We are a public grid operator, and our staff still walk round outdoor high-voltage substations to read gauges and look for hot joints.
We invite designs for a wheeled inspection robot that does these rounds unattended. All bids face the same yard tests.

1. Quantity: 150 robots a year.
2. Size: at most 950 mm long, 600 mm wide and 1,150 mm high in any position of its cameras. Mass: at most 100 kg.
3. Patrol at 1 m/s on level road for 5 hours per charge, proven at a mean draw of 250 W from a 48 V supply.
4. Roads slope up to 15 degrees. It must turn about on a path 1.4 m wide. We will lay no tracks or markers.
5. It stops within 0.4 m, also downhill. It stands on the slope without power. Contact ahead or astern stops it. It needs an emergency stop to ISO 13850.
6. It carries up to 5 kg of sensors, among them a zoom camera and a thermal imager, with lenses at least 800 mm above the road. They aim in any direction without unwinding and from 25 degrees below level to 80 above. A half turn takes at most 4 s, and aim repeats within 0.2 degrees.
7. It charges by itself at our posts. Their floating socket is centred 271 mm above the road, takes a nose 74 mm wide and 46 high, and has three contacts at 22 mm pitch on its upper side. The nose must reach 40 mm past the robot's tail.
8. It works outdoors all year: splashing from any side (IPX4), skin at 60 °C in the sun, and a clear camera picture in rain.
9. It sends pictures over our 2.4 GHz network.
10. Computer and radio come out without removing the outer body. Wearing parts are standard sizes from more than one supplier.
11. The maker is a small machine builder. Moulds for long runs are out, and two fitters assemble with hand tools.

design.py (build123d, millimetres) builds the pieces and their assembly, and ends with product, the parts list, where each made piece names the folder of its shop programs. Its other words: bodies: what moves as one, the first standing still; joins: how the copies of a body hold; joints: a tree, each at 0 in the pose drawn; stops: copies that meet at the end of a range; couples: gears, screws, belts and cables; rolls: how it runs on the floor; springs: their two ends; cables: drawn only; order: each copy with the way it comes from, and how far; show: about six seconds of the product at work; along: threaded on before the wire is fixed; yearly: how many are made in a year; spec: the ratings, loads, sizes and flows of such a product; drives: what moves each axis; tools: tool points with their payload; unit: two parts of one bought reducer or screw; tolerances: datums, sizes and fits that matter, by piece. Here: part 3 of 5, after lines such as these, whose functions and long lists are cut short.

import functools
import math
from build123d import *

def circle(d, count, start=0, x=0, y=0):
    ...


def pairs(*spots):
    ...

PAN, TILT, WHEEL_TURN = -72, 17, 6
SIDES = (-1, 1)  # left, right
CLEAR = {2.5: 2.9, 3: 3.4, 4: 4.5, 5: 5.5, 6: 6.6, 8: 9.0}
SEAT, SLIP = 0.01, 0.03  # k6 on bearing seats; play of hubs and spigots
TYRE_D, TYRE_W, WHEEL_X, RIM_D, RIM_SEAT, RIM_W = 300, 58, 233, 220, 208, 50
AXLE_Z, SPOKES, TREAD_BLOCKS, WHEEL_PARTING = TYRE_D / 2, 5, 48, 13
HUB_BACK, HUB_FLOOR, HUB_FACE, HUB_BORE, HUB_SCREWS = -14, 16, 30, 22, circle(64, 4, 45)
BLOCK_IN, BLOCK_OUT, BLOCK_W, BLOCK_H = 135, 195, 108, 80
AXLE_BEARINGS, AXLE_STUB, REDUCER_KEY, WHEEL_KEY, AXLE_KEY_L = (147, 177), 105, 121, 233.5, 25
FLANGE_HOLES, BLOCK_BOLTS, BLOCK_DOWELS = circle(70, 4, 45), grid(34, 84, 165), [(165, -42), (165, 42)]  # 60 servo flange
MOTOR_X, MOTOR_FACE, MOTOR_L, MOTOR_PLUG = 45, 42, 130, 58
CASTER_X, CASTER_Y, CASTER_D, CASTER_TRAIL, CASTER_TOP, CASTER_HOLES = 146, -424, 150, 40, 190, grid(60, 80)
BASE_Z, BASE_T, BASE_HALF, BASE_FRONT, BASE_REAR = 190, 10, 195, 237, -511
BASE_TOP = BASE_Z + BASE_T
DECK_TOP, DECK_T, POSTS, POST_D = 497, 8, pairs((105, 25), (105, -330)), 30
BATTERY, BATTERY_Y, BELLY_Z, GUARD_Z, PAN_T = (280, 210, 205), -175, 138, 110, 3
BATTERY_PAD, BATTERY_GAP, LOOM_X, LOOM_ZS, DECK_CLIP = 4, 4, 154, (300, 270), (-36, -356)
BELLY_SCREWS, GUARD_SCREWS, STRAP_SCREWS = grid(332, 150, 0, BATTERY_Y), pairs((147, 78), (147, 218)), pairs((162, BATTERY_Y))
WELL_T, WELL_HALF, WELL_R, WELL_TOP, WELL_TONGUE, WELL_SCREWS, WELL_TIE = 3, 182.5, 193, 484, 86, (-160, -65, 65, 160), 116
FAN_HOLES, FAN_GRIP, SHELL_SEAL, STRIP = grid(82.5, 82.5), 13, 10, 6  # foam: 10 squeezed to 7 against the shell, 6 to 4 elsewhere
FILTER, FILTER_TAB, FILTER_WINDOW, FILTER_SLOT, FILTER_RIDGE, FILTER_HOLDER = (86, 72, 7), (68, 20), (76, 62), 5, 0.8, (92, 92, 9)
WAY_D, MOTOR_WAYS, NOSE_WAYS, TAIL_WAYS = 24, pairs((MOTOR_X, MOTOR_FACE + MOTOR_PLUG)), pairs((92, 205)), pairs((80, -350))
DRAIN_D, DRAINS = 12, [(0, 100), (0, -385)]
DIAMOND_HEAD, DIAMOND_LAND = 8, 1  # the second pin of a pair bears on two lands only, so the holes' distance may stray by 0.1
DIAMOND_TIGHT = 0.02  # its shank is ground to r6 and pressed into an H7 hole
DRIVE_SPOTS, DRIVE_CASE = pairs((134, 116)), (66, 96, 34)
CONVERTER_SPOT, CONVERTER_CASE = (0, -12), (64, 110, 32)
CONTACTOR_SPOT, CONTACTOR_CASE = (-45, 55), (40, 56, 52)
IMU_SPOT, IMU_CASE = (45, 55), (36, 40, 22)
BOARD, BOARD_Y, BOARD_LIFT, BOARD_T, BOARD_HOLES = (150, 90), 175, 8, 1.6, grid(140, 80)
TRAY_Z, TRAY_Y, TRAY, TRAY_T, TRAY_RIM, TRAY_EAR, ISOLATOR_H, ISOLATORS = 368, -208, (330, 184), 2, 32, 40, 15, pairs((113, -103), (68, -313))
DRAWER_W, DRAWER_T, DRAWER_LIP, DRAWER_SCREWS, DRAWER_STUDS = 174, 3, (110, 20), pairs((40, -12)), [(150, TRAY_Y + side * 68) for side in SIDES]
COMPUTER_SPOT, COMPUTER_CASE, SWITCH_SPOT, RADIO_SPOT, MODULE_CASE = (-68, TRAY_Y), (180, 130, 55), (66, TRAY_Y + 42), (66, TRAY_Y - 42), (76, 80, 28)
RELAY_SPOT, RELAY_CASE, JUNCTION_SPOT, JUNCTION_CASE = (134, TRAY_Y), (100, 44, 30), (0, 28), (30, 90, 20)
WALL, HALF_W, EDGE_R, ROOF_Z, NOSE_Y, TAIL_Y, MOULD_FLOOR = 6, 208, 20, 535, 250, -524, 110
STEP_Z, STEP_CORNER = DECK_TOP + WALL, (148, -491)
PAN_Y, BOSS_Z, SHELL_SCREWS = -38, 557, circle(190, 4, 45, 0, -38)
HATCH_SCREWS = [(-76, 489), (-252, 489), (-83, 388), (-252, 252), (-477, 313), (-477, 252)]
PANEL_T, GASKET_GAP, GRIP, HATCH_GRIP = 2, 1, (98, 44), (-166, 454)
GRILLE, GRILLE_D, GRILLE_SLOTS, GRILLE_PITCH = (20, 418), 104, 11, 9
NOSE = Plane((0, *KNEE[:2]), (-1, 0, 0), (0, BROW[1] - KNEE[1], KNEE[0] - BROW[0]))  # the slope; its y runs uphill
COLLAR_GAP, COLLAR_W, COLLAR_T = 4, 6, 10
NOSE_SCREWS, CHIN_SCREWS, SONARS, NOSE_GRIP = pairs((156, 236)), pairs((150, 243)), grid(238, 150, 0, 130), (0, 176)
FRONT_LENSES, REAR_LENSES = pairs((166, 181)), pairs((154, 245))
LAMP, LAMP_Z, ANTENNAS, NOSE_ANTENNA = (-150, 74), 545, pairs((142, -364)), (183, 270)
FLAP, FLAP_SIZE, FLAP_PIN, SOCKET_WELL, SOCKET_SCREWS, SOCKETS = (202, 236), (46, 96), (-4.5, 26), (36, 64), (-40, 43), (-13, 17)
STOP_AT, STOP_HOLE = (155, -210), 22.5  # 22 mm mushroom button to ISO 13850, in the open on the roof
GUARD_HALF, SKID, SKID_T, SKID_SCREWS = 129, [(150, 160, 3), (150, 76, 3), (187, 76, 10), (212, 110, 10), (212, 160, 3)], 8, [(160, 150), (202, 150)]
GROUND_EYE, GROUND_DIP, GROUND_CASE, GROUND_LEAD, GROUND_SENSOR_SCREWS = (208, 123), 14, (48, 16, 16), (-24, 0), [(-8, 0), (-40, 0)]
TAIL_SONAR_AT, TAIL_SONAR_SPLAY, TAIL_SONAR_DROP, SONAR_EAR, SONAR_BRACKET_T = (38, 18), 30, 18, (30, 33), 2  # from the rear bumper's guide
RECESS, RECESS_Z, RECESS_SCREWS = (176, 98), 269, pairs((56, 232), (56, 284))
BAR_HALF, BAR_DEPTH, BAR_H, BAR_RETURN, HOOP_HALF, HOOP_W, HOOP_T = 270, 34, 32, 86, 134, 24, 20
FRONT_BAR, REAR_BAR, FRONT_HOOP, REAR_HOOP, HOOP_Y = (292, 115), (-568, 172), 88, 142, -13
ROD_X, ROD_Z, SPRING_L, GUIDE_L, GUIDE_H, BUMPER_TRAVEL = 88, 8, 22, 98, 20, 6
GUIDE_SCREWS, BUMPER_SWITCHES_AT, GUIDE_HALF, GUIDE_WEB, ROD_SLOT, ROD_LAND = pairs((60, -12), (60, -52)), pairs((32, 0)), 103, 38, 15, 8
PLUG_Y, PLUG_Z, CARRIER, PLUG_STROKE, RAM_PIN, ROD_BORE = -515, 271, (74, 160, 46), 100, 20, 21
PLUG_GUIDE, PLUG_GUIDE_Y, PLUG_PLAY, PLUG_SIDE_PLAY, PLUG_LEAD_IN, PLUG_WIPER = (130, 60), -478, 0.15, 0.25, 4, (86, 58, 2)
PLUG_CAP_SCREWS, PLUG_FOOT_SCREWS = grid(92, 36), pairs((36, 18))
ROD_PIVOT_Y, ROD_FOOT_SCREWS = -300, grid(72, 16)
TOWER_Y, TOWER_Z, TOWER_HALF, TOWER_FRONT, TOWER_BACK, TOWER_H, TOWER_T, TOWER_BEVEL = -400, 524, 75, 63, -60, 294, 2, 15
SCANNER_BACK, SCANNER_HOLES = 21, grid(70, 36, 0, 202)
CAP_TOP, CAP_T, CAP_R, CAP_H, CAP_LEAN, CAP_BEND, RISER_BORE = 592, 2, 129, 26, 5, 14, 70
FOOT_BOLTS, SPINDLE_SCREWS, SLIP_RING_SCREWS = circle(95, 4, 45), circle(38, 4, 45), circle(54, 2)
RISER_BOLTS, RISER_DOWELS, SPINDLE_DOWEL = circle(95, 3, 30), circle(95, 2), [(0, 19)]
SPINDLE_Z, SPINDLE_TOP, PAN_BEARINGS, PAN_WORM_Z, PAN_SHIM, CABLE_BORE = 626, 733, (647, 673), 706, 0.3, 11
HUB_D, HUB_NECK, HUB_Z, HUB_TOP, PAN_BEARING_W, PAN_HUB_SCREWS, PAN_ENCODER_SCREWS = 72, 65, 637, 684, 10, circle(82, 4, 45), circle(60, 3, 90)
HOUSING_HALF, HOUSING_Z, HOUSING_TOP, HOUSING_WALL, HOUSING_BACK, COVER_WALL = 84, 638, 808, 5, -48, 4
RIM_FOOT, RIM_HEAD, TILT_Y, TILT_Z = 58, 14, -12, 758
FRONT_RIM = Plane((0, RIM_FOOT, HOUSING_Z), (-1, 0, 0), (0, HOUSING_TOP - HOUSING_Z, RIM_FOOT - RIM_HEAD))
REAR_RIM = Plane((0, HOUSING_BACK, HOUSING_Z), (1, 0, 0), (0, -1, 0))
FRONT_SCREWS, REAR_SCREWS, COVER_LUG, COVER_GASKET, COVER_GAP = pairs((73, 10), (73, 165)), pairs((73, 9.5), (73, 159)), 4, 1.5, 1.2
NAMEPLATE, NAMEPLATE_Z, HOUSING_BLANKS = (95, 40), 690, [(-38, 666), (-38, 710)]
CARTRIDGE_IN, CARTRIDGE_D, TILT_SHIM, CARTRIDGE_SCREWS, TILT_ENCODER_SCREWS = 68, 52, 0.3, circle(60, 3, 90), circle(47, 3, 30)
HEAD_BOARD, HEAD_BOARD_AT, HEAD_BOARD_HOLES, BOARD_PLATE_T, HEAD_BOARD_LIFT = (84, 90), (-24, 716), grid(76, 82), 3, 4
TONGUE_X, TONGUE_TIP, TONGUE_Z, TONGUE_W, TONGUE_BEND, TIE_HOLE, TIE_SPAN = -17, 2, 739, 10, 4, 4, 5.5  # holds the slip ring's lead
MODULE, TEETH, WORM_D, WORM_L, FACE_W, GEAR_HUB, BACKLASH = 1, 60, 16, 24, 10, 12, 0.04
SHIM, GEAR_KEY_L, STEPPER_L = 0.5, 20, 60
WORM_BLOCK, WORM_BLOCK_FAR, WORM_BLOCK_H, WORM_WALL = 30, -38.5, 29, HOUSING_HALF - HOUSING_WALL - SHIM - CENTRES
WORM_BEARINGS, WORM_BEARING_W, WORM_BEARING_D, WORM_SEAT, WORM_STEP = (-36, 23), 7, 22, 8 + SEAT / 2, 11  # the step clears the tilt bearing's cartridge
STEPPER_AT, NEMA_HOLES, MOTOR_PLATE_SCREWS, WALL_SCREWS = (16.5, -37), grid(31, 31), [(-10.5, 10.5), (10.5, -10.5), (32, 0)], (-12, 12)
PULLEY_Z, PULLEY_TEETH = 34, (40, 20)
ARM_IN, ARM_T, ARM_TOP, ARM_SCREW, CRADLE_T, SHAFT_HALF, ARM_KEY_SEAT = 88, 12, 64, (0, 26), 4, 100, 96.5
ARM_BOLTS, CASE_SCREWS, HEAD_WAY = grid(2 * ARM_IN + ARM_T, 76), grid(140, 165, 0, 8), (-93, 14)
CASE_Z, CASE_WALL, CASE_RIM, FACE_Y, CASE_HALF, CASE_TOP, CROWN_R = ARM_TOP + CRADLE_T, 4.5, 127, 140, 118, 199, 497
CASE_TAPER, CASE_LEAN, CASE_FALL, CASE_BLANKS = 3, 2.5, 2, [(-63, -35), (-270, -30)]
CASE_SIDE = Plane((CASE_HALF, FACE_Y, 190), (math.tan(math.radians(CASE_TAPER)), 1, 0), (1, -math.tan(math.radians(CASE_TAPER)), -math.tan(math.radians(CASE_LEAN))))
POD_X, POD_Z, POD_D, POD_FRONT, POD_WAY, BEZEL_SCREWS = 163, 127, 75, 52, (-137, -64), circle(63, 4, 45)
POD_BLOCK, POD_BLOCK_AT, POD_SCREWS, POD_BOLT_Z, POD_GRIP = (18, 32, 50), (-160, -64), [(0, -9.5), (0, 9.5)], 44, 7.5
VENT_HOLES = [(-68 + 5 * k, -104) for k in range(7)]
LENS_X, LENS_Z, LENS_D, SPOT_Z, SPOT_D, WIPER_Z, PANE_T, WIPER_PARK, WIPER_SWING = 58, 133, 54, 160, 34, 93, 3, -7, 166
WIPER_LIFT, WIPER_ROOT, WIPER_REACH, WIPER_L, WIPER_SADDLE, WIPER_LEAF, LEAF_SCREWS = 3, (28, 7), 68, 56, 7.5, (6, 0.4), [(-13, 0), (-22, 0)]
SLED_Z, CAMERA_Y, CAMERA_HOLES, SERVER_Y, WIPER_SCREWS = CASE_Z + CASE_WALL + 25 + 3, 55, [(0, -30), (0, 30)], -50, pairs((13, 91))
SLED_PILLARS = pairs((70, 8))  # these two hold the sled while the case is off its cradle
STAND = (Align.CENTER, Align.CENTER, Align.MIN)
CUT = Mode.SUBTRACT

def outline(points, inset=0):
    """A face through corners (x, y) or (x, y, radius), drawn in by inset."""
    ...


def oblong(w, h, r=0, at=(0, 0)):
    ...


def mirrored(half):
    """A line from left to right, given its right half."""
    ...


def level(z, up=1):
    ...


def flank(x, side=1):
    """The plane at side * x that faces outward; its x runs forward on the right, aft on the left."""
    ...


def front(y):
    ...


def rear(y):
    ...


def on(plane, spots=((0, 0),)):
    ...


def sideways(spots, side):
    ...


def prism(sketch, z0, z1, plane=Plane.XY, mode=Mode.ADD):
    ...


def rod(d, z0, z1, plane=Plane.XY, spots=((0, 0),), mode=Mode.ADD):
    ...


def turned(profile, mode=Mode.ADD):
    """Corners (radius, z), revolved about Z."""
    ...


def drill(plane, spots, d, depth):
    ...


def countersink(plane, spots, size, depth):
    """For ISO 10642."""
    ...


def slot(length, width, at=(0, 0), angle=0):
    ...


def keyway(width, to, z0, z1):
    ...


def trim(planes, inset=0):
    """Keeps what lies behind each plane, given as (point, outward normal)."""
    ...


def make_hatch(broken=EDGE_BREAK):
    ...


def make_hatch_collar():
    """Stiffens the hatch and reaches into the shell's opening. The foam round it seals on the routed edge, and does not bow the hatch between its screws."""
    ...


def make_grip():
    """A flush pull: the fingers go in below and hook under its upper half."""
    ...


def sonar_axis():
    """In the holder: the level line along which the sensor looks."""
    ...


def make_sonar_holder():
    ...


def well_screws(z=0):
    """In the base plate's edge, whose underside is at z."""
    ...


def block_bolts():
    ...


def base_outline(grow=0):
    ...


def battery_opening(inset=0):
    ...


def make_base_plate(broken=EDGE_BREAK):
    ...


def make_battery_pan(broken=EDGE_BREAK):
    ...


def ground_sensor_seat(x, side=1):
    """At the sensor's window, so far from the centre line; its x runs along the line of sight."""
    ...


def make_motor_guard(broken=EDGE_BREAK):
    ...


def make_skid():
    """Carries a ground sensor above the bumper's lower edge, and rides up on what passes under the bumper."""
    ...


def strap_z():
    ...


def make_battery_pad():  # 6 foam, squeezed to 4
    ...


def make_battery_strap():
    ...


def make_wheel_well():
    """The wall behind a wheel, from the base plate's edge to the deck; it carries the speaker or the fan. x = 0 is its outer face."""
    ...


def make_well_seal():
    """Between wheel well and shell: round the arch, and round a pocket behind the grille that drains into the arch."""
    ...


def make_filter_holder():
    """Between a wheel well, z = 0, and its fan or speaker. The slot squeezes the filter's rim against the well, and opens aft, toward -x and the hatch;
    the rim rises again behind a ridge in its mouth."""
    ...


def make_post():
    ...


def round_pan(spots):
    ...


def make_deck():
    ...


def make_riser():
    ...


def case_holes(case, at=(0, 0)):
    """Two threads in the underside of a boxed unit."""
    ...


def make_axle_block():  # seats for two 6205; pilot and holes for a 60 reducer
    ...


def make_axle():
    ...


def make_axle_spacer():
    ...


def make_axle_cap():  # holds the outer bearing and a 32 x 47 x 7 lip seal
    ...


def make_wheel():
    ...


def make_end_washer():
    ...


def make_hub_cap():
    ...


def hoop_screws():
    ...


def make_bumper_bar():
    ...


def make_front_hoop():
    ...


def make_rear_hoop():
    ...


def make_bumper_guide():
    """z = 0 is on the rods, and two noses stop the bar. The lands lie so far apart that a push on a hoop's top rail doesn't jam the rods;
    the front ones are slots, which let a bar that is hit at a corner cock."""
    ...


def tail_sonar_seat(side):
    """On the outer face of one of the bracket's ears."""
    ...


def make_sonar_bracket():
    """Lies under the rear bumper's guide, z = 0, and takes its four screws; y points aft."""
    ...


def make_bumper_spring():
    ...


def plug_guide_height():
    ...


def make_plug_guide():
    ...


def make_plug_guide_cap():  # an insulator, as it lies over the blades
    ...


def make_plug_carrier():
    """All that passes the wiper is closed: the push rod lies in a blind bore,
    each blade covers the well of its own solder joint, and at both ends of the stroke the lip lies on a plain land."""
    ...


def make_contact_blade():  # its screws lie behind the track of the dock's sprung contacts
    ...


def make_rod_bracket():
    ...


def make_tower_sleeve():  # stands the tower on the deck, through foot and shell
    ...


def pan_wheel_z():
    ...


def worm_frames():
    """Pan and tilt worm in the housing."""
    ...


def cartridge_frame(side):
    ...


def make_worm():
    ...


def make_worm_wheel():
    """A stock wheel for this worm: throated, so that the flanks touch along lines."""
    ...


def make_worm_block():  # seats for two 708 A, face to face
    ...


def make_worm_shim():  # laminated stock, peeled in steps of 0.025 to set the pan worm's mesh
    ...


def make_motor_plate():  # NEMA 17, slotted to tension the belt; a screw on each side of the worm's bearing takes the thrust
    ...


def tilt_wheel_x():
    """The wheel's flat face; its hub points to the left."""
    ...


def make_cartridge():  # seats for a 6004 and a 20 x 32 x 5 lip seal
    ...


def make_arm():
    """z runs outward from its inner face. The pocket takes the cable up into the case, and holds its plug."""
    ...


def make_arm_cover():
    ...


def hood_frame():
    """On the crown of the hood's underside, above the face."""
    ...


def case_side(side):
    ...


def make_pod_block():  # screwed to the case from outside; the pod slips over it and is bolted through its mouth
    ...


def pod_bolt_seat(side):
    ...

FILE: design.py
def make_right_pod():
    """A barrel on a wing that fairs into the case's back corner."""
    mouth = front(POD_FRONT)
    wing = lambda y, x, z0, z1: rear(y) * outline([(90, z0 - 8), (x, z0, 2), (x, z1, 2), (90, z1 - 4)])
    with BuildPart() as pod:
        rod(POD_D, -130, 0, mouth, [(-POD_X, POD_Z)])
        trim([((POD_X + POD_D / 2, 4, 0), (0.68, -0.73, 0))])
        loft([wing(POD_FRONT, 140, 108, 150), wing(-48, 138, 104, 152), wing(-142, 104, 102, 128)], ruled=True)
        split(bisect_by=CASE_SIDE, keep=Keep.TOP)
        drill(mouth, [(-POD_X, POD_Z)], 52.4, 30)
        drill(mouth, [(-POD_X, POD_Z)], 34, 56)
        drill(mouth, [(x - POD_X, z + POD_Z) for x, z in BEZEL_SCREWS], 4, 6)
        prism(oblong(POD_BLOCK[0] + 0.3, POD_BLOCK[1] + 0.4, 0, (POD_BLOCK_AT[0] - 0.15, POD_BLOCK_AT[1])), 0, POD_BLOCK[2] + 0.3, CASE_SIDE, CUT)
        drill(pod_bolt_seat(1), [(0, 0)], 8, POD_GRIP + 1)
        rod(10, 0, 10, pod_bolt_seat(1), mode=CUT)
        rod(8, 0, 45, CASE_SIDE, [POD_WAY], CUT)
    return pod.part


def make_left_pod():
    with BuildPart() as pod:
        add(mirror(make_right_pod(), Plane.YZ, mode=Mode.PRIVATE))
    return pod.part


def make_bezel():
    r = POD_D / 2
    with BuildPart() as bezel:
        turned([(21, 0), (r, 0), (r, 4.5), (r - 1.5, 6), (22.5, 6), (21, 4.5)])
        countersink(level(6), BEZEL_SCREWS, 3, 6)
    return bezel.part


def sled_screws():
    return [(side * LENS_X + x, CAMERA_Y + y) for side in SIDES for x, y in CAMERA_HOLES] + pairs((30, SERVER_Y))


def make_sled():  # stands on six pillars
    with BuildPart() as sled:
        prism(oblong(172, 187, 8, (0, 8.5)), SLED_Z - 3, SLED_Z)
        prism(oblong(50, 90, 10, (0, 38)), SLED_Z - 3, SLED_Z, mode=CUT)
        countersink(level(SLED_Z), CASE_SCREWS + SLED_PILLARS, 4, 3)
        drill(level(SLED_Z), sled_screws(), CLEAR[4], 3)
    return sled.part


# ---------------------------------------------------------------- standard parts

HEADS = {"ISO4762": {2.5: (4.5, 2.5, 2), 3: (5.5, 3, 2.5), 4: (7, 4, 3), 5: (8.5, 5, 4), 6: (10, 6, 5), 8: (13, 8, 6)},
         "ISO7380": {3: (5.7, 1.65, 2), 4: (7.6, 2.2, 2.5), 5: (9.5, 2.75, 3), 6: (10.5, 3.3, 4)},
         "ISO10642": {3: (6.72, 0, 2), 4: (8.96, 0, 2.5), 5: (11.2, 0, 3), 8: (17.92, 0, 5)},
         "ISO4017": {8: (13, 5.3, 0)}, "ISO4026": {3: (3, 0, 1.5), 4: (4, 0, 2)}, "TAPPING": {2.9: (5.5, 2.4, 2), 3: (5.7, 2.5, 2), 3.5: (6.6, 2.9, 2.4)}}  # across, high, socket


def hexagon(flats):
    return outline(circle(flats / math.cos(math.pi / 6), 6))


@functools.cache
def screw(name):
    kind, size = name.split()
    d, length = map(float, size.lstrip("M").split("x"))
    (across, high, socket), r = HEADS[kind][d], d / 2
    head = {"ISO4762": [(r, 0), (across / 2, 0), (across / 2, 0.9 * high), (0.45 * across, high)], "ISO10642": [(r, r - across / 2), (across / 2, 0)],
            "ISO4017": [(r, 0)], "ISO4026": [(r, 0)]}.get(kind, [(r, 0), (across / 2, 0), (across / 2, 0.15 * high), (0.4 * across, 0.68 * high), (0.24 * across, high)])
    tip = [(0.1 * d, -length), (r, 0.8 * d - length)] if kind == "TAPPING" else [(r - 0.1 * d, -length), (r, 0.1 * d - length)]
    with BuildPart() as part:
        turned([(0, -length), *tip, *head, (0, head[-1][1])])
        if socket:
            prism(hexagon(socket), high - 0.42 * d, high, mode=CUT)
        else:
            prism(hexagon(across), 0, high)
    return part.part


def ring(outer, bore, z0, z1):
    with BuildPart() as part:
        rod(outer, z0, z1)
        rod(bore, z0, z1, mode=CUT)
    return part.part


def bearing(bore, outside, width):
    """Its inner and outer ring."""
    between = bore + 0.32 * (outside - bore)
    return ring(between, bore, 0, width), ring(outside, between + 0.5, 0, width)


def lip_seal(shaft, outside, width):
    r, out = shaft / 2, outside / 2 + 0.1
    with BuildPart() as seal:
        turned([(r, 0), (r + 1.5, 0), (r + 2, width - 2), (out - 1.5, width - 2), (out - 1.5, 0), (out, 0), (out, width), (r, width)])
    return seal.part


def nut(d, flats, height):
    with BuildPart() as part:
        prism(hexagon(flats), 0, height)
        rod(d, 0, height, mode=CUT)
    return part.part


def locknut(d, outside, face, height):
    """Slotted; it bears with its narrow face, z = 0."""
    with BuildPart() as part:
        turned([(d / 2, 0), (face / 2, 0), (outside / 2, 1.7), (outside / 2, height), (d / 2, height)])
        with PolarLocations(outside / 2, 4):
            Box(4, 4.5, height, align=STAND, mode=CUT)
    return part.part


def key(width, height, length, square=False):  # h9 across
    with BuildPart() as part:
        prism(oblong(width - SLIP, length) if square else slot(length, width - SLIP, angle=90), 0, height)
    return part.part


def flanged(outer, bore, length, flange, thick):
    """A sleeve from z = 0 down, with a flange on z = 0: limiters and clinch nuts."""
    with BuildPart() as part:
        turned([(bore / 2, -length), (outer / 2, -length), (outer / 2, 0), (flange / 2, 0), (flange / 2, thick), (bore / 2, thick)])
    return part.part


def diaphragm_grommet(hole, bore):
    """Its rim lies on z = 0, and its skirt is squeezed into the hole below."""
    r, rim, lead = hole / 2 + 0.7, hole / 2 + 3, bore / 2
    with BuildPart() as part:
        turned([(lead, 6), (rim, 6), (rim, 0), (r, 0), (r, -8), (r - 4, -8), (r - 4, 3), (lead + 2.5, 3), (lead + 2.5, 0), (lead, 0)])
    return part.part


def duckbill():
    """Its top is flush with z = 0, and its lips hang under the plate."""
    r = DRAIN_D / 2 + 0.3
    with BuildPart() as part:
        turned([(0, -BASE_T - 7), (1.5, -BASE_T - 7), (r - 1, -BASE_T), (r, -BASE_T), (r, 0), (r - 2, 0), (r - 2.5, -BASE_T), (0, -BASE_T - 5.5)])
    return part.part


def foam_strip(outer, inner, y0=-1000, y1=1000, width=10):
    """Laid between two outlines, from y0 to y1."""
    with BuildPart() as strip:
        prism(outer - inner, 0, width)
        trim([((0, y0, 0), (0, -1, 0)), ((0, y1, 0), (0, 1, 0))])
    return strip.part


def rivet_nut(grip):
    """M4, as set in a wall of that thickness below z = 0; its head is the stop for the panel."""
    with BuildPart() as part:
        turned([(2.3, GASKET_GAP), (4.5, GASKET_GAP), (4.5, 0), (3, 0), (3, -grip), (4, -grip), (4, -grip - 1.4), (3, -grip - 1.4), (3, -grip - 6.5),
                (2, -grip - 6.5), (2, -grip - 1.4), (2.3, -grip - 1.4)])
    return part.part


def o_ring(bore, cord):
    with BuildPart() as part:
        Torus((bore + cord) / 2, cord / 2)
    return part.part


def patch(w, h, thick):
    with BuildPart() as part:
        prism(oblong(w, h, 2), 0, thick)
    return part.part


def cable_clip():
    """It sticks to z = 0; the cables pass along y, 7 above."""
    with BuildPart() as part:
        prism(oblong(20, 20, 2), 0, 2)
        rod(12, -4, 4, front(0), [(0, 7)])
        rod(9, -4, 4, front(0), [(0, 7)], CUT)
    return part.part


def cable_tie():
    """Drawn tight round a lead that lies along x on z = 0, and round the sheet under it."""
    loop = mirrored([(TIE_SPAN / 2, -BOARD_PLATE_T), (TIE_SPAN / 2, 4, 2)])
    with BuildPart() as part:
        prism(outline(loop, -1), -1.25, 1.25, Plane.YZ)
        prism(oblong(4, 4.5, 0, (TIE_SPAN / 2 + 2, -0.75)), -2.25, 2.25, Plane.YZ)
        prism(outline(loop), -1.25, 1.25, Plane.YZ, CUT)
    return part.part


def stud_spacer(size, body, length, stud, depth, hexagonal=True):
    """A stud below z = 0 and a thread in its top: standoffs and rubber isolators."""
    with BuildPart() as part:
        prism(hexagon(body), 0, length) if hexagonal else rod(body, 0, length)
        rod(size, -stud, 0)
        drill(level(length), [(0, 0)], size, depth)
    return part.part


def shoulder_screw():
    """ISO 7379, 10 x 120; z = 0 is its shoulder."""
    length = SPRING_L + GUIDE_L
    with BuildPart() as part:
        turned([(0, -13), (4, -13), (4, 0), (4.97, 0), (4.97, length), (8, length), (8, length + 7), (0, length + 7)])
        prism(hexagon(5), length + 3, length + 7, mode=CUT)
    return part.part


def pin(d, length):
    with BuildPart() as part:
        turned([(0, 0), (0.4 * d, 0), (d / 2, 0.1 * d), (d / 2, length - 0.1 * d), (0.4 * d, length), (0, length)])
    return part.part

def diamond_pin(d, length):
    """Its head, at the top, is relieved to a diamond as in DIN 6321 C; the lands face along X, across the line to the round dowel."""
    r, land, lead = d / 2, DIAMOND_LAND / 2, d / 10
    shank, neck = (d + DIAMOND_TIGHT) / 2, length - DIAMOND_HEAD
    ridge = land + r * math.tan(math.radians(30))
    with BuildPart() as part:
        turned([(0, 0), (r - lead, 0), (shank, lead), (shank, neck), (r, neck), (r, length - lead), (r - lead, length), (0, length)])
        for side in SIDES:
            prism(outline([(x, side * y) for x, y in ((-r, land), (0, ridge), (r, land), (r, d), (-r, d))]), neck, length, mode=CUT)
    return part.part


def spring_pin(d, length):
    """ISO 8752: a slotted tube, a little larger than its hole."""
    with BuildPart() as part:
        turned([(0.3 * d, 0), (0.44 * d, 0), (d / 2, 0.5), (d / 2, length - 0.5), (0.44 * d, length), (0.3 * d, length)])
        keyway(0.5, d, 0, length)
    return part.part


def stepped(*steps):
    """A round unit from (diameter, z0, z1) steps."""
    with BuildPart() as part:
        for d, z0, z1 in steps:
            rod(d, z0, z1)
    return part.part


# ---------------------------------------------------------------- bought units, outsides only


def tyre():
    r, w, seat, flange = TYRE_D / 2, TYRE_W / 2, RIM_SEAT / 2, RIM_W / 2 - 6
    with BuildPart() as part:
        turned([(seat, -RIM_W / 2), (112, -RIM_W / 2), (124, -w, 30), (r, 2 - w, 15), (r, w - 2, 15), (124, w, 30), (RIM_D / 2, RIM_W / 2 - 1), (RIM_D / 2, flange), (seat, flange)])
        for z in (-7, 7):
            turned([(r - 3, z - 1.2), (r + 1, z - 1.5), (r + 1, z + 1.5), (r - 3, z + 1.2)], CUT)
        for side in SIDES:
            notch = prism(outline([(r - 3, side * 11), (r + 2, side * 11), (r + 2, side * 32), (r - 17, side * 32), (r - 7, side * 20)]), -2.5, 2.5, Plane.XZ, Mode.PRIVATE)
            with PolarLocations(0, TREAD_BLOCKS, 90 / TREAD_BLOCKS * side):
                add(notch, mode=CUT)
    return part.part


def reducer():
    """Right-angle planetary; z runs along the axle and +x toward the motor."""
    inlet = Plane((MOTOR_FACE, 0, MOTOR_X), (0, 1, 0), (1, 0, 0))
    with BuildPart() as case:
        prism(oblong(62, 62, 5), BLOCK_IN - 14, BLOCK_IN)
        rod(39.98, BLOCK_IN, BLOCK_IN + 2)
        rod(60, MOTOR_X + 31, BLOCK_IN - 14)
        prism(oblong(62, 62, 5), -MOTOR_FACE - 31, 0, inlet)
        drill(level(BLOCK_IN), FLANGE_HOLES, 5, 14)
        drill(inlet, FLANGE_HOLES, 5, 11)
        drill(inlet, [(0, 0)], 50, 3.2)
        drill(inlet, [(0, 0)], 24.1, MOTOR_FACE - 6.1)
        rod(32.1, -22.05, -11.95, inlet, mode=CUT)
        rod(28.1, 99.9, BLOCK_IN + 3, mode=CUT)
        rod(36.1, 109.95, 120.05, mode=CUT)
        rod(12.1, MOTOR_X - 8, 100, mode=CUT)
    with BuildPart() as output:
        rod(28, 100, BLOCK_IN + 1.5)
        rod(36, 110, 120)
        rod(12, MOTOR_X - 7.9, 100)
        rod(16, AXLE_STUB - 1, BLOCK_IN + 3, mode=CUT)
        keyway(5, 10.3, AXLE_STUB - 1, BLOCK_IN + 3)
    return case.part, output.part


def reducer_input():
    with BuildPart() as hub:
        rod(24, 4, MOTOR_FACE - 6.2)
        rod(32, 12, 22)
        rod(14, 4, 31, mode=CUT)
        keyway(5, 9.3, 4, 31)
    return hub.part


def servo_motor():
    """Its face is z = 0, and its shaft points to +z."""
    with BuildPart() as case:
        prism(oblong(60, 60, 4), -8, 0)
        rod(49.98, 0, 3)
        prism(outline([(x * a, y * b) for x, y in ((1, 1), (-1, 1), (-1, -1), (1, -1)) for a, b in ((30, 11), (11, 30))[::x * y]]), -MOTOR_L, -8)
        rod(14, 29, 38, front(0), [(0, -MOTOR_PLUG)])
        drill(Plane.XY, FLANGE_HOLES, CLEAR[5], 8)
        rod(14.1, -60.1, 3, mode=CUT)
    with BuildPart() as shaft:
        rod(14, -60, 30)
        prism(slot(20, 5, (0, 18), 90), 4, 9, flank(0))
    return case.part, shaft.part


def caster():
    """Plate, fork, wheel centre and tyre; the first two stand on the ground under the swivel, the others lie about their axle."""
    r = CASTER_D / 2
    with BuildPart() as plate:
        prism(oblong(85, 100, 8), CASTER_TOP - 6, CASTER_TOP)
        rod(66, 172, CASTER_TOP - 6)
        rod(30, 162, 172)
        drill(level(CASTER_TOP), CASTER_HOLES, CLEAR[8], 6)
    with BuildPart() as fork:
        turned([(0, 156), (38, 156), (38, 166), (34, 171.95), (0, 171.95)])
        rod(30.1, 161.9, 172, mode=CUT)
        for x in (-27, 23):
            prism(outline([(30, 162), (-52, 162, 8), (-CASTER_TRAIL - 16, r - 20, 12), (-CASTER_TRAIL + 14, r - 14, 12), (30, 132, 30)]), x, x + 4, Plane.YZ)
        prism(oblong(54, 40, 0, (0, -28)), 157, 162)
        rod(12, -33, 33, Plane.YZ, [(-CASTER_TRAIL, r)])
        for x in (-32, 27):
            prism(Pos(-CASTER_TRAIL, r) * hexagon(17), x, x + 5, Plane.YZ)
    with BuildPart() as centre:
        turned([(6.05, -22.9), (16, -22.9), (18, -4, 3), (44, -4, 3), (46, -18), (52, -18), (52, 18), (46, 18), (44, 4, 3), (18, 4, 3), (16, 22.9), (6.05, 22.9)])
        with PolarLocations(31, 6):
            Box(30, 3, 28)
    with BuildPart() as tread:
        turned([(52, -18), (58, -19), (r, -18, 11), (r, 18, 11), (58, 19), (52, 18)])
    return plate.part, fork.part, centre.part, tread.part


def plug_spots(case, count):
    """Where the keyed plugs stand on a boxed unit."""
    return [(0, case[1] * 0.7 * ((k + 0.5) / count - 0.5) * count / max(count - 1, 1)) for k in range(count)]


def boxed_unit(case, plugs, feet=True, fins=0):
    """An electrical unit with its plugs on top: screwed down by two feet, or from below."""
    w, length, h = case
    with BuildPart() as unit:
        prism(oblong(w, length, 3), 0, h)
        for x in [side * (12 + 5 * k) for side in SIDES for k in range(fins)]:
            prism(oblong(3, length, 0, (x, 0)), h - 6, h, mode=CUT)
        extrude([level(h) * oblong(12, 11, 1, spot) for spot in plug_spots(case, plugs)], 6)
        if feet:
            prism(oblong(w - 10, length + 26, 3), 0, 2)
            drill(level(2), [(0, s * (length / 2 + 7)) for s in SIDES], CLEAR[4], 2)
        else:
            drill(level(0, -1), [(-x, y) for x, y in case_holes(case)], 4, 9)
    return unit.part


def battery():
    """Its sockets and isolator lie sunk, so that it drops out through the base plate."""
    w, length, h = BATTERY
    with BuildPart() as pack:
        prism(oblong(w, length, 8), 0, h)
        chamfer(pack.faces().sort_by(Axis.Z)[-1].edges(), 3)
        drill(front(length / 2), [(x, h - 35) for x in (58, 0, -40)], 22, 8)
        drill(rear(-length / 2), [(x, h - 25) for x in (-60, 0)], 22, 8)
        drill(flank(w / 2, -1), [(60, h - 30)], 44, 12)
        prism(oblong(32, 8, 3, (60, h - 30)), -12, -1, flank(w / 2, -1))
    return pack.part


def framed_unit(fan):
    """A 92 fan, or a loudspeaker on feet that let the fan's air out past it; its face is z = 0."""
    with BuildPart() as unit:
        prism(oblong(92, 92, 5), -25 if fan else -FAN_GRIP, 0 if fan else -5)
        if fan:
            drill(Plane.XY, [(0, 0)], 86, 25)
            rod(34, -25, -2)
            with PolarLocations(29, 7):
                with Locations(Pos(0, 0, -13) * Rot(55, 0, 0)):
                    Box(29, 18, 1.2)
            for r in range(10, 43, 8):
                turned([(r - 1, -27), (r + 1, -27), (r + 1, -25), (r - 1, -25)])
            with PolarLocations(0, 2, 45, 180):
                with Locations((0, 0, -26)):
                    Box(104, 2, 2)
        else:
            rod(9, -5, 0, spots=FAN_HOLES)
            turned([(0, -40), (24, -40), (24, -26), (42, -FAN_GRIP), (0, -FAN_GRIP)])
            turned([(0, -14), (12, -18), (40, -5), (0, -5)], CUT)
        drill(Plane.XY, FAN_HOLES, CLEAR[4], FAN_GRIP)
        drill(level(-FAN_GRIP), FAN_HOLES, 8, 15)
    return unit.part


def filter_mat():
    """It lies on z = 0; its tab reaches aft into the hatch's opening."""
    length, width, t = FILTER
    with BuildPart() as mat:
        prism(oblong(length, width, 3), -t, 0)
        prism(oblong(FILTER_TAB[0] + 6, FILTER_TAB[1], 3, (3 - (length + FILTER_TAB[0]) / 2, 0)), -3.5, -1.5)
    return mat.part


def ground_sensor():
    """Its window is at the origin and looks along x, for kerbs and open trenches; its lead leaves through the side that it lies on."""
    length, high, wide = GROUND_CASE
    with BuildPart() as case:
        prism(oblong(length, high, 2, (-length / 2, 0)), 0, wide)
        prism(oblong(6, wide - 4, 1, (0, wide / 2)), -1, 0, Plane.YZ, CUT)
        rod(9, -SKID_T - PAN_T, 0, spots=[GROUND_LEAD])
        drill(level(0, -1), [(-x, y) for x, y in GROUND_SENSOR_SCREWS], 4, 11)
    return case.part


def stop_button():
    """On z = 0, with its contact blocks below."""
    with BuildPart() as button:
        turned([(0, -42), (9.5, -42), (9.5, -16), (11, -16), (11, 0), (15, 0), (15, 12), (10, 12), (10, 20), (20, 20), (20, 29, 5), (0, 32)])
    return button.part


def head_plug():
    """A mated pair; the cable runs along z, 3 off the face that is stuck down."""
    with BuildPart() as plug:
        prism(oblong(9, 11, 1.5, (-1.5, 0)), 0, 22)
        for end in (level(22), level(0, -1)):
            drill(end, [(0, 0)], 4.2, 2)
    return plug.part


def push_rod():
    """Case and ram; the origin is on the case's pivot."""
    eye, along = PLUG_Y + RAM_PIN - ROD_PIVOT_Y, front(0)
    with BuildPart() as case:
        prism(oblong(63, 75, 8, (-21.5, -22.5)), -20, 20, Plane.YZ)
        rod(20, eye + 25, -53, along)
        rod(34, -118, -53, along, [(0, -42)])
        rod(16, -60 - PLUG_STROKE, -54, along, mode=CUT)
        rod(14.1, eye, -60, along, mode=CUT)
        rod(6.2, -20, 20, Plane.YZ, mode=CUT)
    with BuildPart() as ram:
        rod(14, eye - 7, -60, along)
        rod(15.9, -60, -54, along)
        rod(6, -8, 8, Plane.YZ, [(eye, 0)], CUT)
    return case.part, ram.part


def whip(base, length):
    """An aerial on z = 0, with two loading coils."""
    turned([(0, 0), (base / 2, 0), (base / 2, 22), (base / 2 - 1, 23), (base / 2 - 1.5, 40), (2.5, 56), (1.1, 60), (1.1, length - 8), (2, length - 8), (2, length), (0, length)])
    for z in (0.42 * length, 0.72 * length):
        rod(4.6, z, z + 20)


def antenna():
    with BuildPart() as part:
        whip(18, 254)
        rod(10, -16, 0)
    return part.part


def nose_antenna():
    """On an elbow, whose stud points to -x."""
    with BuildPart() as part:
        whip(11, 156)
        rod(13, -8, 8)
        rod(15, -11, 0, Plane.YZ)
        rod(10, -26, -11, Plane.YZ)
    return part.part


def dome(d, height, stud, length):
    """A lens or lamp on z = 0, with a threaded stud."""
    with BuildPart() as part:
        turned([(0, -length), (stud / 2, -length), (stud / 2, 0), (d / 2, 0), (d / 2, height, height - 1.5), (0, height)])
    return part.part


def scanner():
    """In the tower's coordinates: a 270 degree laser scanner."""
    with BuildPart() as part:
        prism(oblong(100, 100, 8, (0, SCANNER_BACK - 50)), 172, 233)
        turned_at = Pos(0, SCANNER_BACK - 60)
        add(turned_at * turned([(0, 233), (44, 233), (48, 288, 2), (0, 288)], Mode.PRIVATE))
        prism(oblong(96, 40, 4, (0, SCANNER_BACK - 20)), 233, 288)
        rod(14, 162, 172, spots=[(0, 0)])
        drill(front(SCANNER_BACK), SCANNER_HOLES, 5, 10)
    return part.part


def ring_encoder(outer, rotor, bore, length, screws):
    """Stator and rotor; the stator lies on z = 0, and the rotor spans length."""
    with BuildPart() as stator:
        rod(outer, 0, 10)
        drill(level(10), [(0, 0)], rotor + 0.2, 10)
        drill(level(10), screws, 2.7, 10)
        drill(level(10), screws, 5, 6)
    return stator.part, ring(rotor, bore, *length)


def slip_ring():
    """Capsule and rotor."""
    with BuildPart() as capsule:
        rod(22, -6, 40)
        prism(slot(64, 30), -3, 0)
        drill(Plane.XY, SLIP_RING_SCREWS, CLEAR[3], 3)
        drill(level(40), [(0, 0)], 8.1, 20.05)
    return capsule.part, stepped((8, 20, 47))


def stepper():
    """NEMA 17; its face is z = 0."""
    with BuildPart() as case:
        prism(oblong(42, 42), -STEPPER_L, 0)
        chamfer(case.edges().filter_by(Axis.Z), 4)
        rod(22, 0, 2)
        drill(Plane.XY, NEMA_HOLES, 3, 4.5)
        rod(5.06, -30.05, 2, mode=CUT)
    with BuildPart() as shaft:
        rod(5, -30, 24)
        prism(oblong(2, 6, 0, (3, 0)), 3, 24, mode=CUT)
    return case.part, shaft.part


def pulley_r(teeth):
    """GT2: the radius over the teeth."""
    return teeth / math.pi - 0.254


def pulley(teeth, bore, hub):
    r = pulley_r(teeth)
    with BuildPart() as part:
        turned([(bore / 2, 0), (hub / 2, 0), (hub / 2, 7), (r + 1.5, 7.2), (r + 1.5, 8), (r, 8), (r, 15), (r + 1.5, 15), (r + 1.5, 16), (bore / 2, 16)])
        drill(flank(hub / 2), [(0, 3.6)], 4, hub / 2)
    return part.part


def belt():
    span, (big, small) = math.hypot(*STEPPER_AT), map(pulley_r, PULLEY_TEETH)
    c = (big - small) / span
    s = math.sqrt(1 - c * c)

    def loop(t):
        a, b = big + t, small + t
        p, q = (lambda k: (a * c, k * a * s)), (lambda k: (span + b * c, k * b * s))
        return Face(Wire([Edge.make_three_point_arc(p(1), (-a, 0), p(-1)), Edge.make_line(p(-1), q(-1)), Edge.make_three_point_arc(q(-1), (span + b, 0), q(1)), Edge.make_line(q(1), p(1))]))

    with BuildPart() as part:
        prism(loop(0.8), 8.5, 14.5)
        prism(loop(0), 8.5, 14.5, mode=CUT)
    return part.part


def camera(width, length, lens):
    """It stands on the sled and looks along +y."""
    z, reach = LENS_Z - SLED_Z, FACE_Y - CAMERA_Y - 10
    with BuildPart() as part:
        prism(oblong(width, length, 3), 0, 2 * z)
        rod(lens, 0, reach, front(0), [(0, z)])
        drill(front(reach), [(0, z)], lens - 6, 4)
        rod(9, 0, 6, rear(-length / 2), [(0, z)])
        drill(level(0, -1), CAMERA_HOLES, 4, 9)
    return part.part


def video_server():
    with BuildPart() as part:
        prism(oblong(100, 50, 3), 0, 30)
        drill(level(0, -1), pairs((30, 0)), 4, 9)
    return part.part


def wiper_motor():
    """Case and shaft, in the face's coordinates."""
    with BuildPart() as case:
        prism(oblong(54, 26, 4, (0, WIPER_Z + 6)), -22, -8)
        rod(20, -48, -22, spots=[(0, WIPER_Z + 24)])
        prism(oblong(22, 22, 4, (0, WIPER_Z + 24)), -22, -8)
        drill(level(-8), WIPER_SCREWS, CLEAR[3], 14)
        drill(level(-8), [(0, WIPER_Z)], 5.06, 10.05)
    with BuildPart() as shaft:
        rod(5, -18, 10)
        prism(oblong(2, 6, 0, (3, 0)), 3, 10, mode=CUT)
    return case.part, shaft.part


def wiper_blade():
    """Spine and rubber, about their middle on the glass. The spine carries a saddle, whose cheeks flank the leaf; the lip flips on its thin neck."""
    half, w = WIPER_L / 2, WIPER_LEAF[0] + 0.2
    with BuildPart() as spine:
        prism(oblong(WIPER_L, 4, 1), 2.3, 4)
        prism(outline([(-7, 4), (7, 4), (5, WIPER_SADDLE + 1, 1), (-5, WIPER_SADDLE + 1, 1)]), -w / 2 - 0.8, w / 2 + 0.8, Plane.XZ)
        prism(oblong(14, w), WIPER_SADDLE, WIPER_SADDLE + 1, mode=CUT)
        drill(level(WIPER_SADDLE), [(0, 0)], 2.5, WIPER_SADDLE)
    with BuildPart() as rubber:
        prism(outline(mirrored([(0.2, -0.1), (1, 1.1), (0.2, 1.1), (0.2, 1.6), (1.8, 1.6), (1.8, 2.3)])), -half, half, Plane.YZ)
    return spine.part, rubber.part


# ---------------------------------------------------------------- where things stand


def place(parent, plane, spots=((0, 0),)):
    return [parent * spot for spot in on(plane, spots)]


def above(z, spots):
    return on(level(z), spots)


def below(z, spots):
    """Facing down, at spots given as seen from above."""
    return on(level(z, -1), [(-x, y) for x, y in spots])


def each(parents, spots):
    return [parent * spot for parent in parents for spot in spots]


def up(z):
    return Pos(0, 0, z)


def key_at(d, z, depth):
    return Location(flank(d / 2 - depth)) * Pos(0, z)


ORIGIN = Location()
DRIVES = [up(AXLE_Z) * Location(flank(0, side)) for side in SIDES]
REDUCERS = [drive * Rot(0, 0, 90 - 90 * side) for side, drive in zip(SIDES, DRIVES)]
MOTORS = on(rear(MOTOR_FACE), pairs((MOTOR_X, AXLE_Z)))
AXLES = [drive * Rot(0, 0, WHEEL_TURN) for drive in DRIVES]
WHEELS = each(AXLES, [up(WHEEL_X)])
BLOCK_PINS = above(BASE_Z - 12, sorted(pairs(*BLOCK_DOWELS)))
RISER_PINS = below(DECK_TOP + 12, round_pan(RISER_DOWELS)) + above(CAP_TOP - CAP_T - 12, round_pan(RISER_DOWELS))
CASTERS = above(0, pairs((CASTER_X, CASTER_Y)))
CASTER_WHEELS = each(CASTERS, on(Plane.YZ, [(-CASTER_TRAIL, CASTER_D / 2)]))
BARS = [Pos(0, *FRONT_BAR), Pos(0, *REAR_BAR) * Rot(0, 0, 180)]
GUIDES = [bar * Pos(0, -BAR_DEPTH - SPRING_L, ROD_Z) * Rot(0, flip, 0) for bar, flip in zip(BARS, (0, 180))]
RODS = each(BARS, on(rear(-BAR_DEPTH), pairs((ROD_X, ROD_Z))))
BUMPER_SWITCHES = each(GUIDES, on(front(SPRING_L - BUMPER_TRAVEL - 0.5), BUMPER_SWITCHES_AT))  # they trip after 2.5 of the 6
GROUND_SENSORS = [Location(ground_sensor_seat(GUARD_HALF + SKID_T, side)) for side in SIDES]
SONAR_BRACKET = BARS[1] * Pos(0, -BAR_DEPTH - SPRING_L, ROD_Z - GUIDE_H / 2)
TAIL_SONARS = [SONAR_BRACKET * Location(tail_sonar_seat(-side)) for side in SIDES]
PLUG, PUSH_ROD, PLUG_BLOCK = Pos(0, PLUG_Y, PLUG_Z), Pos(0, ROD_PIVOT_Y, PLUG_Z), Pos(0, PLUG_GUIDE_Y, BASE_TOP)
PLUG_SWITCH = PLUG * on(flank(-CARRIER[0] / 2 - 0.5, -1), [(-RAM_PIN, 0)])[0]
PACK = Pos(0, BATTERY_Y, BELLY_Z + PAN_T)
CLIPS = [on(flank(LOOM_X - 7, side), [(side * BATTERY_Y, z)])[0] * Rot(0, 0, 90) for side, z in zip(SIDES, LOOM_ZS)] + below(DECK_TOP - DECK_T, [DECK_CLIP])
SERVO_DRIVES = above(BASE_TOP, DRIVE_SPOTS)
CONVERTER, CONTACTOR, IMU = each(above(BASE_TOP, [CONVERTER_SPOT, CONTACTOR_SPOT, IMU_SPOT]), [Rot(0, 0, -90)])
COMPUTER = Pos(*COMPUTER_SPOT, TRAY_Z + TRAY_T + DRAWER_T)
SWITCH, RADIO, RELAY = each(above(TRAY_Z + TRAY_T + DRAWER_T, [SWITCH_SPOT, RADIO_SPOT, RELAY_SPOT]), [Rot(0, 0, -90)])
JUNCTION = below(DECK_TOP - DECK_T, [JUNCTION_SPOT])[0] * Rot(0, 0, -90)
CHASSIS_BOARD = Pos(0, BOARD_Y, BASE_TOP + BOARD_LIFT)
WELLS = [Pos(side * BASE_HALF, 0) * Rot(0, 0, 90 - 90 * side) for side in SIDES]
FILTERS = [well * on(flank(-WELL_T), [(0, GRILLE[1])])[0] * Rot(0, 0, 90 - 90 * side) for side, well in zip(SIDES, WELLS)]
SPEAKER, FAN = each(FILTERS, [up(-FILTER_HOLDER[2])])
HATCH_INSERTS = [spot for side in SIDES for spot in on(flank(HALF_W - PANEL_T - GASKET_GAP, side), sideways(HATCH_SCREWS, side))]
HATCH_COLLARS = [Location(Plane.YZ.offset(side * (HALF_W - PANEL_T - COLLAR_T / 2) - COLLAR_T / 2)) for side in SIDES]
NOSE_INSERTS, NOSE_SKIN = on(NOSE, NOSE_SCREWS) + on(front(NOSE_Y), CHIN_SCREWS), NOSE.offset(GASKET_GAP + PANEL_T)
GRIPS = [on(flank(HALF_W, side), sideways([HATCH_GRIP], side))[0] for side in SIDES] + on(NOSE_SKIN, [NOSE_GRIP])
SONAR_SEATS = each(on(NOSE_SKIN, SONARS), on(sonar_axis()))
LENSES, LAMP_AT = on(front(NOSE_Y), FRONT_LENSES) + on(rear(TAIL_Y), REAR_LENSES), Pos(*LAMP, LAMP_Z)
ANTENNA_SEATS = below(STEP_Z - WALL, ANTENNAS) + on(flank(WALL - HALF_W, -1), sideways([NOSE_ANTENNA], -1))
SOCKET_BOX = Pos(-HALF_W, *FLAP)
HINGE = SOCKET_BOX * Pos(*FLAP_PIN)
CHARGE_SOCKET, MAIN_SWITCH = place(SOCKET_BOX, flank(-17, -1), [(0, z) for z in SOCKETS])
STOP_BUTTON = Pos(*STOP_AT, ROOF_Z + 1)
RECESS_AT = on(rear(TAIL_Y), [(0, RECESS_Z)])[0]
TOWER, PEDESTAL = Pos(0, TOWER_Y, TOWER_Z), Pos(0, PAN_Y)
HOUSING = PEDESTAL * Rot(0, 0, PAN)
HEAD = HOUSING * Pos(0, TILT_Y, TILT_Z) * Rot(TILT, 0, 0)
RIMS = [HOUSING * Location(rim.offset(COVER_GAP)) for rim in (FRONT_RIM, REAR_RIM)]
BOARD_PLATE = HOUSING * Location(rear(WORM_BLOCK_FAR))
HEAD_BOARD_PLACE = BOARD_PLATE * Pos(*HEAD_BOARD_AT, BOARD_PLATE_T + HEAD_BOARD_LIFT)
WORM_BLOCKS = [HOUSING * Location(frame) for frame in worm_frames()]
WORMS = [block * Rot(0, 0, turn) for block, turn in zip(WORM_BLOCKS, (-TEETH * PAN, TEETH * TILT - 90))]
STEPPERS = each(WORM_BLOCKS, above(WORM_BLOCK, [STEPPER_AT]))
STEPPER_PULLEYS, WORM_PULLEYS = each(STEPPERS, [up(PULLEY_Z - WORM_BLOCK)]), each(WORMS, [up(PULLEY_Z)])
CARTRIDGES = [HOUSING * Location(cartridge_frame(side)) for side in SIDES]
SHAFT = HEAD * Location(Plane((0, 0, 0), (0, 0, -1), (1, 0, 0)))
WORM_WHEELS = [PEDESTAL * up(pan_wheel_z()), SHAFT * up(tilt_wheel_x()) * Rot(180, 0, 0)]
PAN_ENCODER, TILT_ENCODER = HOUSING * up(HUB_TOP), CARTRIDGES[0] * Location(level(CARTRIDGE_IN, -1))
ARMS = [HEAD * Location(flank(ARM_IN, side)) for side in SIDES]
FACE, HOOD = HEAD * Location(front(FACE_Y)), HEAD * hood_frame()
WIPER = FACE * Pos(0, WIPER_Z) * Rot(0, 0, WIPER_PARK)
POD_MOUTHS = place(HEAD, front(POD_FRONT), pairs((-POD_X, POD_Z)))
POD_BLOCKS = [place(HEAD, case_side(side), sideways([POD_BLOCK_AT], side))[0] for side in SIDES]
POD_BOLTS = [HEAD * Location(pod_bolt_seat(side)) for side in SIDES]
BLANKS = place(HOUSING, flank(HOUSING_HALF), HOUSING_BLANKS) + [at for side in SIDES for at in place(HEAD, case_side(side), sideways(CASE_BLANKS, side))]
BUSHES = place(HEAD, level(CASE_Z + 5), [HEAD_WAY]) + [place(HEAD, case_side(side), sideways([POD_WAY], side))[0] for side in SIDES]
CAMERAS = place(HEAD, level(SLED_Z), pairs((LENS_X, CAMERA_Y)))
MEMBRANE = place(HEAD, CASE_SIDE.offset(-CASE_WALL * CASE_SIDE.z_dir.X), [VENT_HOLES[3]])[0] * Rot(180, 0, 0)
SERVER, HEAD_PLUG = HEAD * Pos(0, SERVER_Y, SLED_Z), HEAD * Pos(*HEAD_WAY, ARM_TOP - 25)

if __name__ == "__main__":
    inner_6205, outer_6205 = bearing(25, 52, 15)
    inner_6907, outer_6907 = bearing(35, 55, PAN_BEARING_W)
    inner_6004, outer_6004 = bearing(20, 42, 12)
    inner_708, outer_708 = bearing(8, WORM_BEARING_D, WORM_BEARING_W)
    reducer_case, reducer_output = reducer()
    motor_case, motor_shaft = servo_motor()
    caster_plate, caster_fork, caster_centre, caster_tyre = caster()
    rod_case, ram = push_rod()
    stepper_case, stepper_shaft = stepper()
    wiper_case, wiper_shaft = wiper_motor()
    wiper_spine, wiper_rubber = wiper_blade()
    slip_capsule, slip_rotor = slip_ring()
    pan_stator, pan_rotor = ring_encoder(HUB_NECK, 41, 20, (-1, pan_wheel_z() - PAN_SHIM - HUB_TOP), PAN_ENCODER_SCREWS)
    tilt_stator, tilt_rotor = ring_encoder(51.5, 38, 25.04, (1, 10), TILT_ENCODER_SCREWS)
    axle_block, axle, axle_spacer, axle_cap, wheel, hub_cap = make_axle_block(), make_axle(), make_axle_spacer(), make_axle_cap(), make_wheel(), make_hub_cap()
    post, well, well_seal, end_washer, drive_tyre = make_post(), make_wheel_well(), make_well_seal(), make_end_washer(), tyre()
    skid, filter_holder = make_skid(), make_filter_holder()
    bar, guide, spring, blade, rod_bracket = make_bumper_bar(), make_bumper_guide(), make_bumper_spring(), make_contact_blade(), make_rod_bracket()
    hatch, hatch_collar, grip, sonar_holder, tower_sleeve = make_hatch(), make_hatch_collar(), make_grip(), make_sonar_holder(), make_tower_sleeve()
    worm, worm_wheel, worm_block, worm_shim, motor_plate = make_worm(), make_worm_wheel(), make_worm_block(), make_worm_shim(), make_motor_plate()
    cartridge, arm, arm_cover, pod_block, bezel = make_cartridge(), make_arm(), make_arm_cover(), make_pod_block(), make_bezel()
    proximity_switch, servo_drive, whip_antenna = stepped((8, -50, 0), (6, -56, -50)), boxed_unit(DRIVE_CASE, 3, fins=4), antenna()

    assembly = Compound(children=[
        up(BASE_Z) * make_base_plate(),  # Base plate-1
        up(BASE_Z) * foam_strip(base_outline(SHELL_SEAL), base_outline(), y0=WELL_HALF + 0.2),  # Nose seal-1
        up(BASE_Z) * foam_strip(base_outline(SHELL_SEAL), base_outline(), y1=-WELL_HALF - 0.2),  # Tail seal-1
        up(BASE_Z) * foam_strip(battery_opening(), battery_opening(STRIP)),  # Battery seal-1
        *[p * diaphragm_grommet(WAY_D, 9) for p in above(BASE_TOP, MOTOR_WAYS)],  # Motor grommet

        *[p * diaphragm_grommet(WAY_D, 3) for p in above(BASE_TOP, NOSE_WAYS + TAIL_WAYS)],  # Sensor grommet
        *[p * duckbill() for p in above(BASE_TOP, DRAINS)],  # Floor drain
        *[p * post for p in above(BASE_TOP, POSTS)],  # Post
        *[p * screw("ISO4762 M8x25") for p in below(BASE_Z, POSTS)],  # Post bolt
        up(DECK_TOP - DECK_T) * make_deck(),  # Deck-1
        *[p * screw("ISO10642 M8x25") for p in above(DECK_TOP, POSTS)],  # Deck screw
        PEDESTAL * up(DECK_TOP) * make_riser(),  # Riser-1
        *[p * screw("ISO4762 M8x25") for p in below(DECK_TOP - DECK_T, round_pan(RISER_BOLTS))],  # Riser bolt
        *[p * pin(6, 20) for p in RISER_PINS[::2]],  # Riser dowel
        *[p * Rot(0, 0, 90) * diamond_pin(6, 20) for p in RISER_PINS[1::2]],  # Riser diamond pin
        ORIGIN * make_battery_pan(),  # Battery pan-1
        ORIGIN * make_motor_guard(),  # Motor guard-1
        *[p * screw("ISO4762 M6x12") for p in below(BASE_Z - PAN_T, BELLY_SCREWS + GUARD_SCREWS)],  # Pan screw
        PACK * battery(),  # Battery-1
        Pos(0, BATTERY_Y, BASE_TOP) * make_battery_strap(),  # Battery strap-1
        Pos(0, BATTERY_Y, strap_z() - 1.5 * BATTERY_PAD) * make_battery_pad(),  # Battery pad-1
        *[p * cable_clip() for p in CLIPS],  # Cable clip
        *[p * screw("ISO4762 M6x10") for p in above(BASE_TOP + 2, STRAP_SCREWS)],  # Strap screw
        *[p * well for p in WELLS],  # Wheel well
        *[p * screw("ISO7380 M4x12") for p in each(WELLS, on(Plane.YZ, well_screws(BASE_Z)) + above(DECK_TOP + WELL_T, [(WELL_TIE - BASE_HALF, 0)]))],  # Well screw
        *[Location(Plane.YZ.offset(side * (BASE_HALF + SHELL_SEAL / 2) - SHELL_SEAL / 2)) * well_seal for side in SIDES],  # Well seal
        *[p * filter_holder for p in FILTERS],  # Filter holder
        *[p * filter_mat() for p in FILTERS],  # Filter mat
        SPEAKER * framed_unit(fan=False),  # Speaker-1
        FAN * framed_unit(fan=True),  # Fan-1
        *[p * screw("ISO4762 M4x25") for p in each([SPEAKER, FAN], below(-FAN_GRIP, FAN_HOLES))],  # Fan screw

        *[p * axle_block for p in DRIVES],  # Axle block
        *[p * screw("ISO4762 M8x25") for p in above(BASE_TOP, block_bolts())],  # Block bolt
        *[p * pin(6, 20) for p in BLOCK_PINS[::2]],  # Block dowel
        *[p * diamond_pin(6, 20) for p in BLOCK_PINS[1::2]],  # Block diamond pin
        *[p * axle for p in AXLES],  # Axle
        *[p * inner_6205 for p in each(AXLES, [up(z) for z in AXLE_BEARINGS])],  # Axle bearing inner
        *[p * outer_6205 for p in each(DRIVES, [up(z) for z in AXLE_BEARINGS])],  # Axle bearing outer
        *[p * axle_spacer for p in each(AXLES, [up(AXLE_BEARINGS[0] + 15)])],  # Axle spacer
        *[p * locknut(25, 38, 32, 9) for p in each(AXLES, on(level(AXLE_BEARINGS[0], -1)))],  # Axle nut
        *[p * axle_cap for p in each(DRIVES, [up(BLOCK_OUT)])],  # Axle cap
        *[p * lip_seal(32, 47, 7) for p in each(DRIVES, [up(BLOCK_OUT + 2)])],  # Axle seal
        *[p * screw("ISO4762 M5x80") for p in each(DRIVES, above(BLOCK_OUT + 9, FLANGE_HOLES))],  # Reducer screw
        *[p * key(5, 5, AXLE_KEY_L) for p in each(AXLES, [key_at(16, REDUCER_KEY, 3)])],  # Reducer key
        *[p * reducer_case for p in REDUCERS],  # Reducer
        *[p * reducer_output for p in AXLES],  # Reducer output
        *[p * reducer_input() for p in MOTORS],  # Reducer input
        *[p * motor_case for p in MOTORS],  # Drive motor
        *[p * motor_shaft for p in MOTORS],  # Drive motor rotor
        *[p * screw("ISO4762 M5x16") for p in each(MOTORS, below(-8, FLANGE_HOLES))],  # Motor screw
        *[p * key(6, 6, AXLE_KEY_L) for p in each(AXLES, [key_at(HUB_BORE, WHEEL_KEY, 3.5)])],  # Wheel key
        *[p * wheel for p in WHEELS],  # Wheel
        *[p * drive_tyre for p in WHEELS],  # Tyre
        *[p * end_washer for p in each(WHEELS, [up(HUB_FLOOR)])],  # End washer
        *[p * screw("ISO4762 M8x20") for p in each(WHEELS, [up(HUB_FLOOR + 4)])],  # Wheel bolt
        *[p * hub_cap for p in each(WHEELS, [up(HUB_FACE)])],  # Hub cap
        *[p * screw("ISO10642 M4x12") for p in each(WHEELS, above(HUB_FACE + 5, HUB_SCREWS))],  # Hub cap screw
        *[p * caster_plate for p in CASTERS],  # Caster plate
        *[p * caster_fork for p in CASTERS],  # Caster fork
        *[p * caster_centre for p in CASTER_WHEELS],  # Caster wheel
        *[p * caster_tyre for p in CASTER_WHEELS],  # Caster tyre
        *[p * screw("ISO4017 M8x16") for p in each(CASTERS, below(CASTER_TOP - 6, CASTER_HOLES))],  # Caster bolt

        *[p * bar for p in BARS],  # Bumper bar
        BARS[0] * Pos(0, HOOP_Y, BAR_H) * Rot(90, 0, 0) * make_front_hoop(),  # Front hoop-1
        BARS[1] * Pos(0, HOOP_Y, BAR_H) * Rot(90, 0, 0) * make_rear_hoop(),  # Rear hoop-1
        *[p * screw("ISO4762 M6x35") for p in each(BARS, below(12, hoop_screws()))],  # Hoop screw
        *[p * shoulder_screw() for p in RODS],  # Bumper rod
        *[p * spring for p in RODS],  # Bumper spring
        *[p * guide for p in GUIDES],  # Bumper guide
        *[p * ring(12, 6.4, 0, 1.6) for p in each(GUIDES[:1], above(GUIDE_H / 2, GUIDE_SCREWS))],  # Guide washer
        *[p * screw("ISO4762 M6x30") for at, under in zip(GUIDES, (1.6, SONAR_BRACKET_T)) for p in place(at, level(GUIDE_H / 2 + under), GUIDE_SCREWS)],  # Guide screw
        *[p * flanged(8.7, 6, 0.9, 11, 4) for p in each(GUIDES[:1], below(-GUIDE_H / 2 - PAN_T, GUIDE_SCREWS))],  # Guide nut
        *[p * proximity_switch for p in [*BUMPER_SWITCHES, PLUG_SWITCH]],  # Proximity switch
        *[p * nut(8, 13, 4) for p in each(GUIDES, on(front(0), BUMPER_SWITCHES_AT)) + [PLUG_SWITCH * up(CARRIER[0] / 2 - PLUG_GUIDE[0] / 2 - 3.5)]],  # Switch nut
        *[Pos(side * (GUARD_HALF + SKID_T / 2) - SKID_T / 2, 0) * skid for side in SIDES],  # Skid
        *[p * screw("ISO4762 M6x10") for side in SIDES for p in on(flank(PAN_T - GUARD_HALF, -side), sideways(SKID_SCREWS, -side))],  # Skid screw
        *[p * ground_sensor() for p in GROUND_SENSORS],  # Ground sensor
        *[p * screw("ISO4762 M4x20") for p in each(GROUND_SENSORS, below(-SKID_T - PAN_T, GROUND_SENSOR_SCREWS))],  # Ground sensor screw
        SONAR_BRACKET * make_sonar_bracket(),  # Sonar bracket-1
        *[p * stepped((22, 0, 6), (18, -24, 0), (8, -30, -24)) for p in TAIL_SONARS],  # Tail sonar
        *[p * nut(18, 24, 4) for p in each(TAIL_SONARS, [up(-SONAR_BRACKET_T - 4)])],  # Tail sonar nut

        PLUG_BLOCK * make_plug_guide(),  # Plug guide-1
        *[p * screw("ISO4762 M6x25") for p in each([PLUG_BLOCK], below(-BASE_T, PLUG_FOOT_SCREWS))],  # Plug guide screw
        PLUG_BLOCK * up(plug_guide_height()) * make_plug_guide_cap(),  # Plug guide cap-1
        *[p * screw("ISO4762 M4x16") for p in each([PLUG_BLOCK], above(plug_guide_height() + 5, PLUG_CAP_SCREWS))],  # Plug cap screw
        PLUG * make_plug_carrier(),  # Plug carrier-1
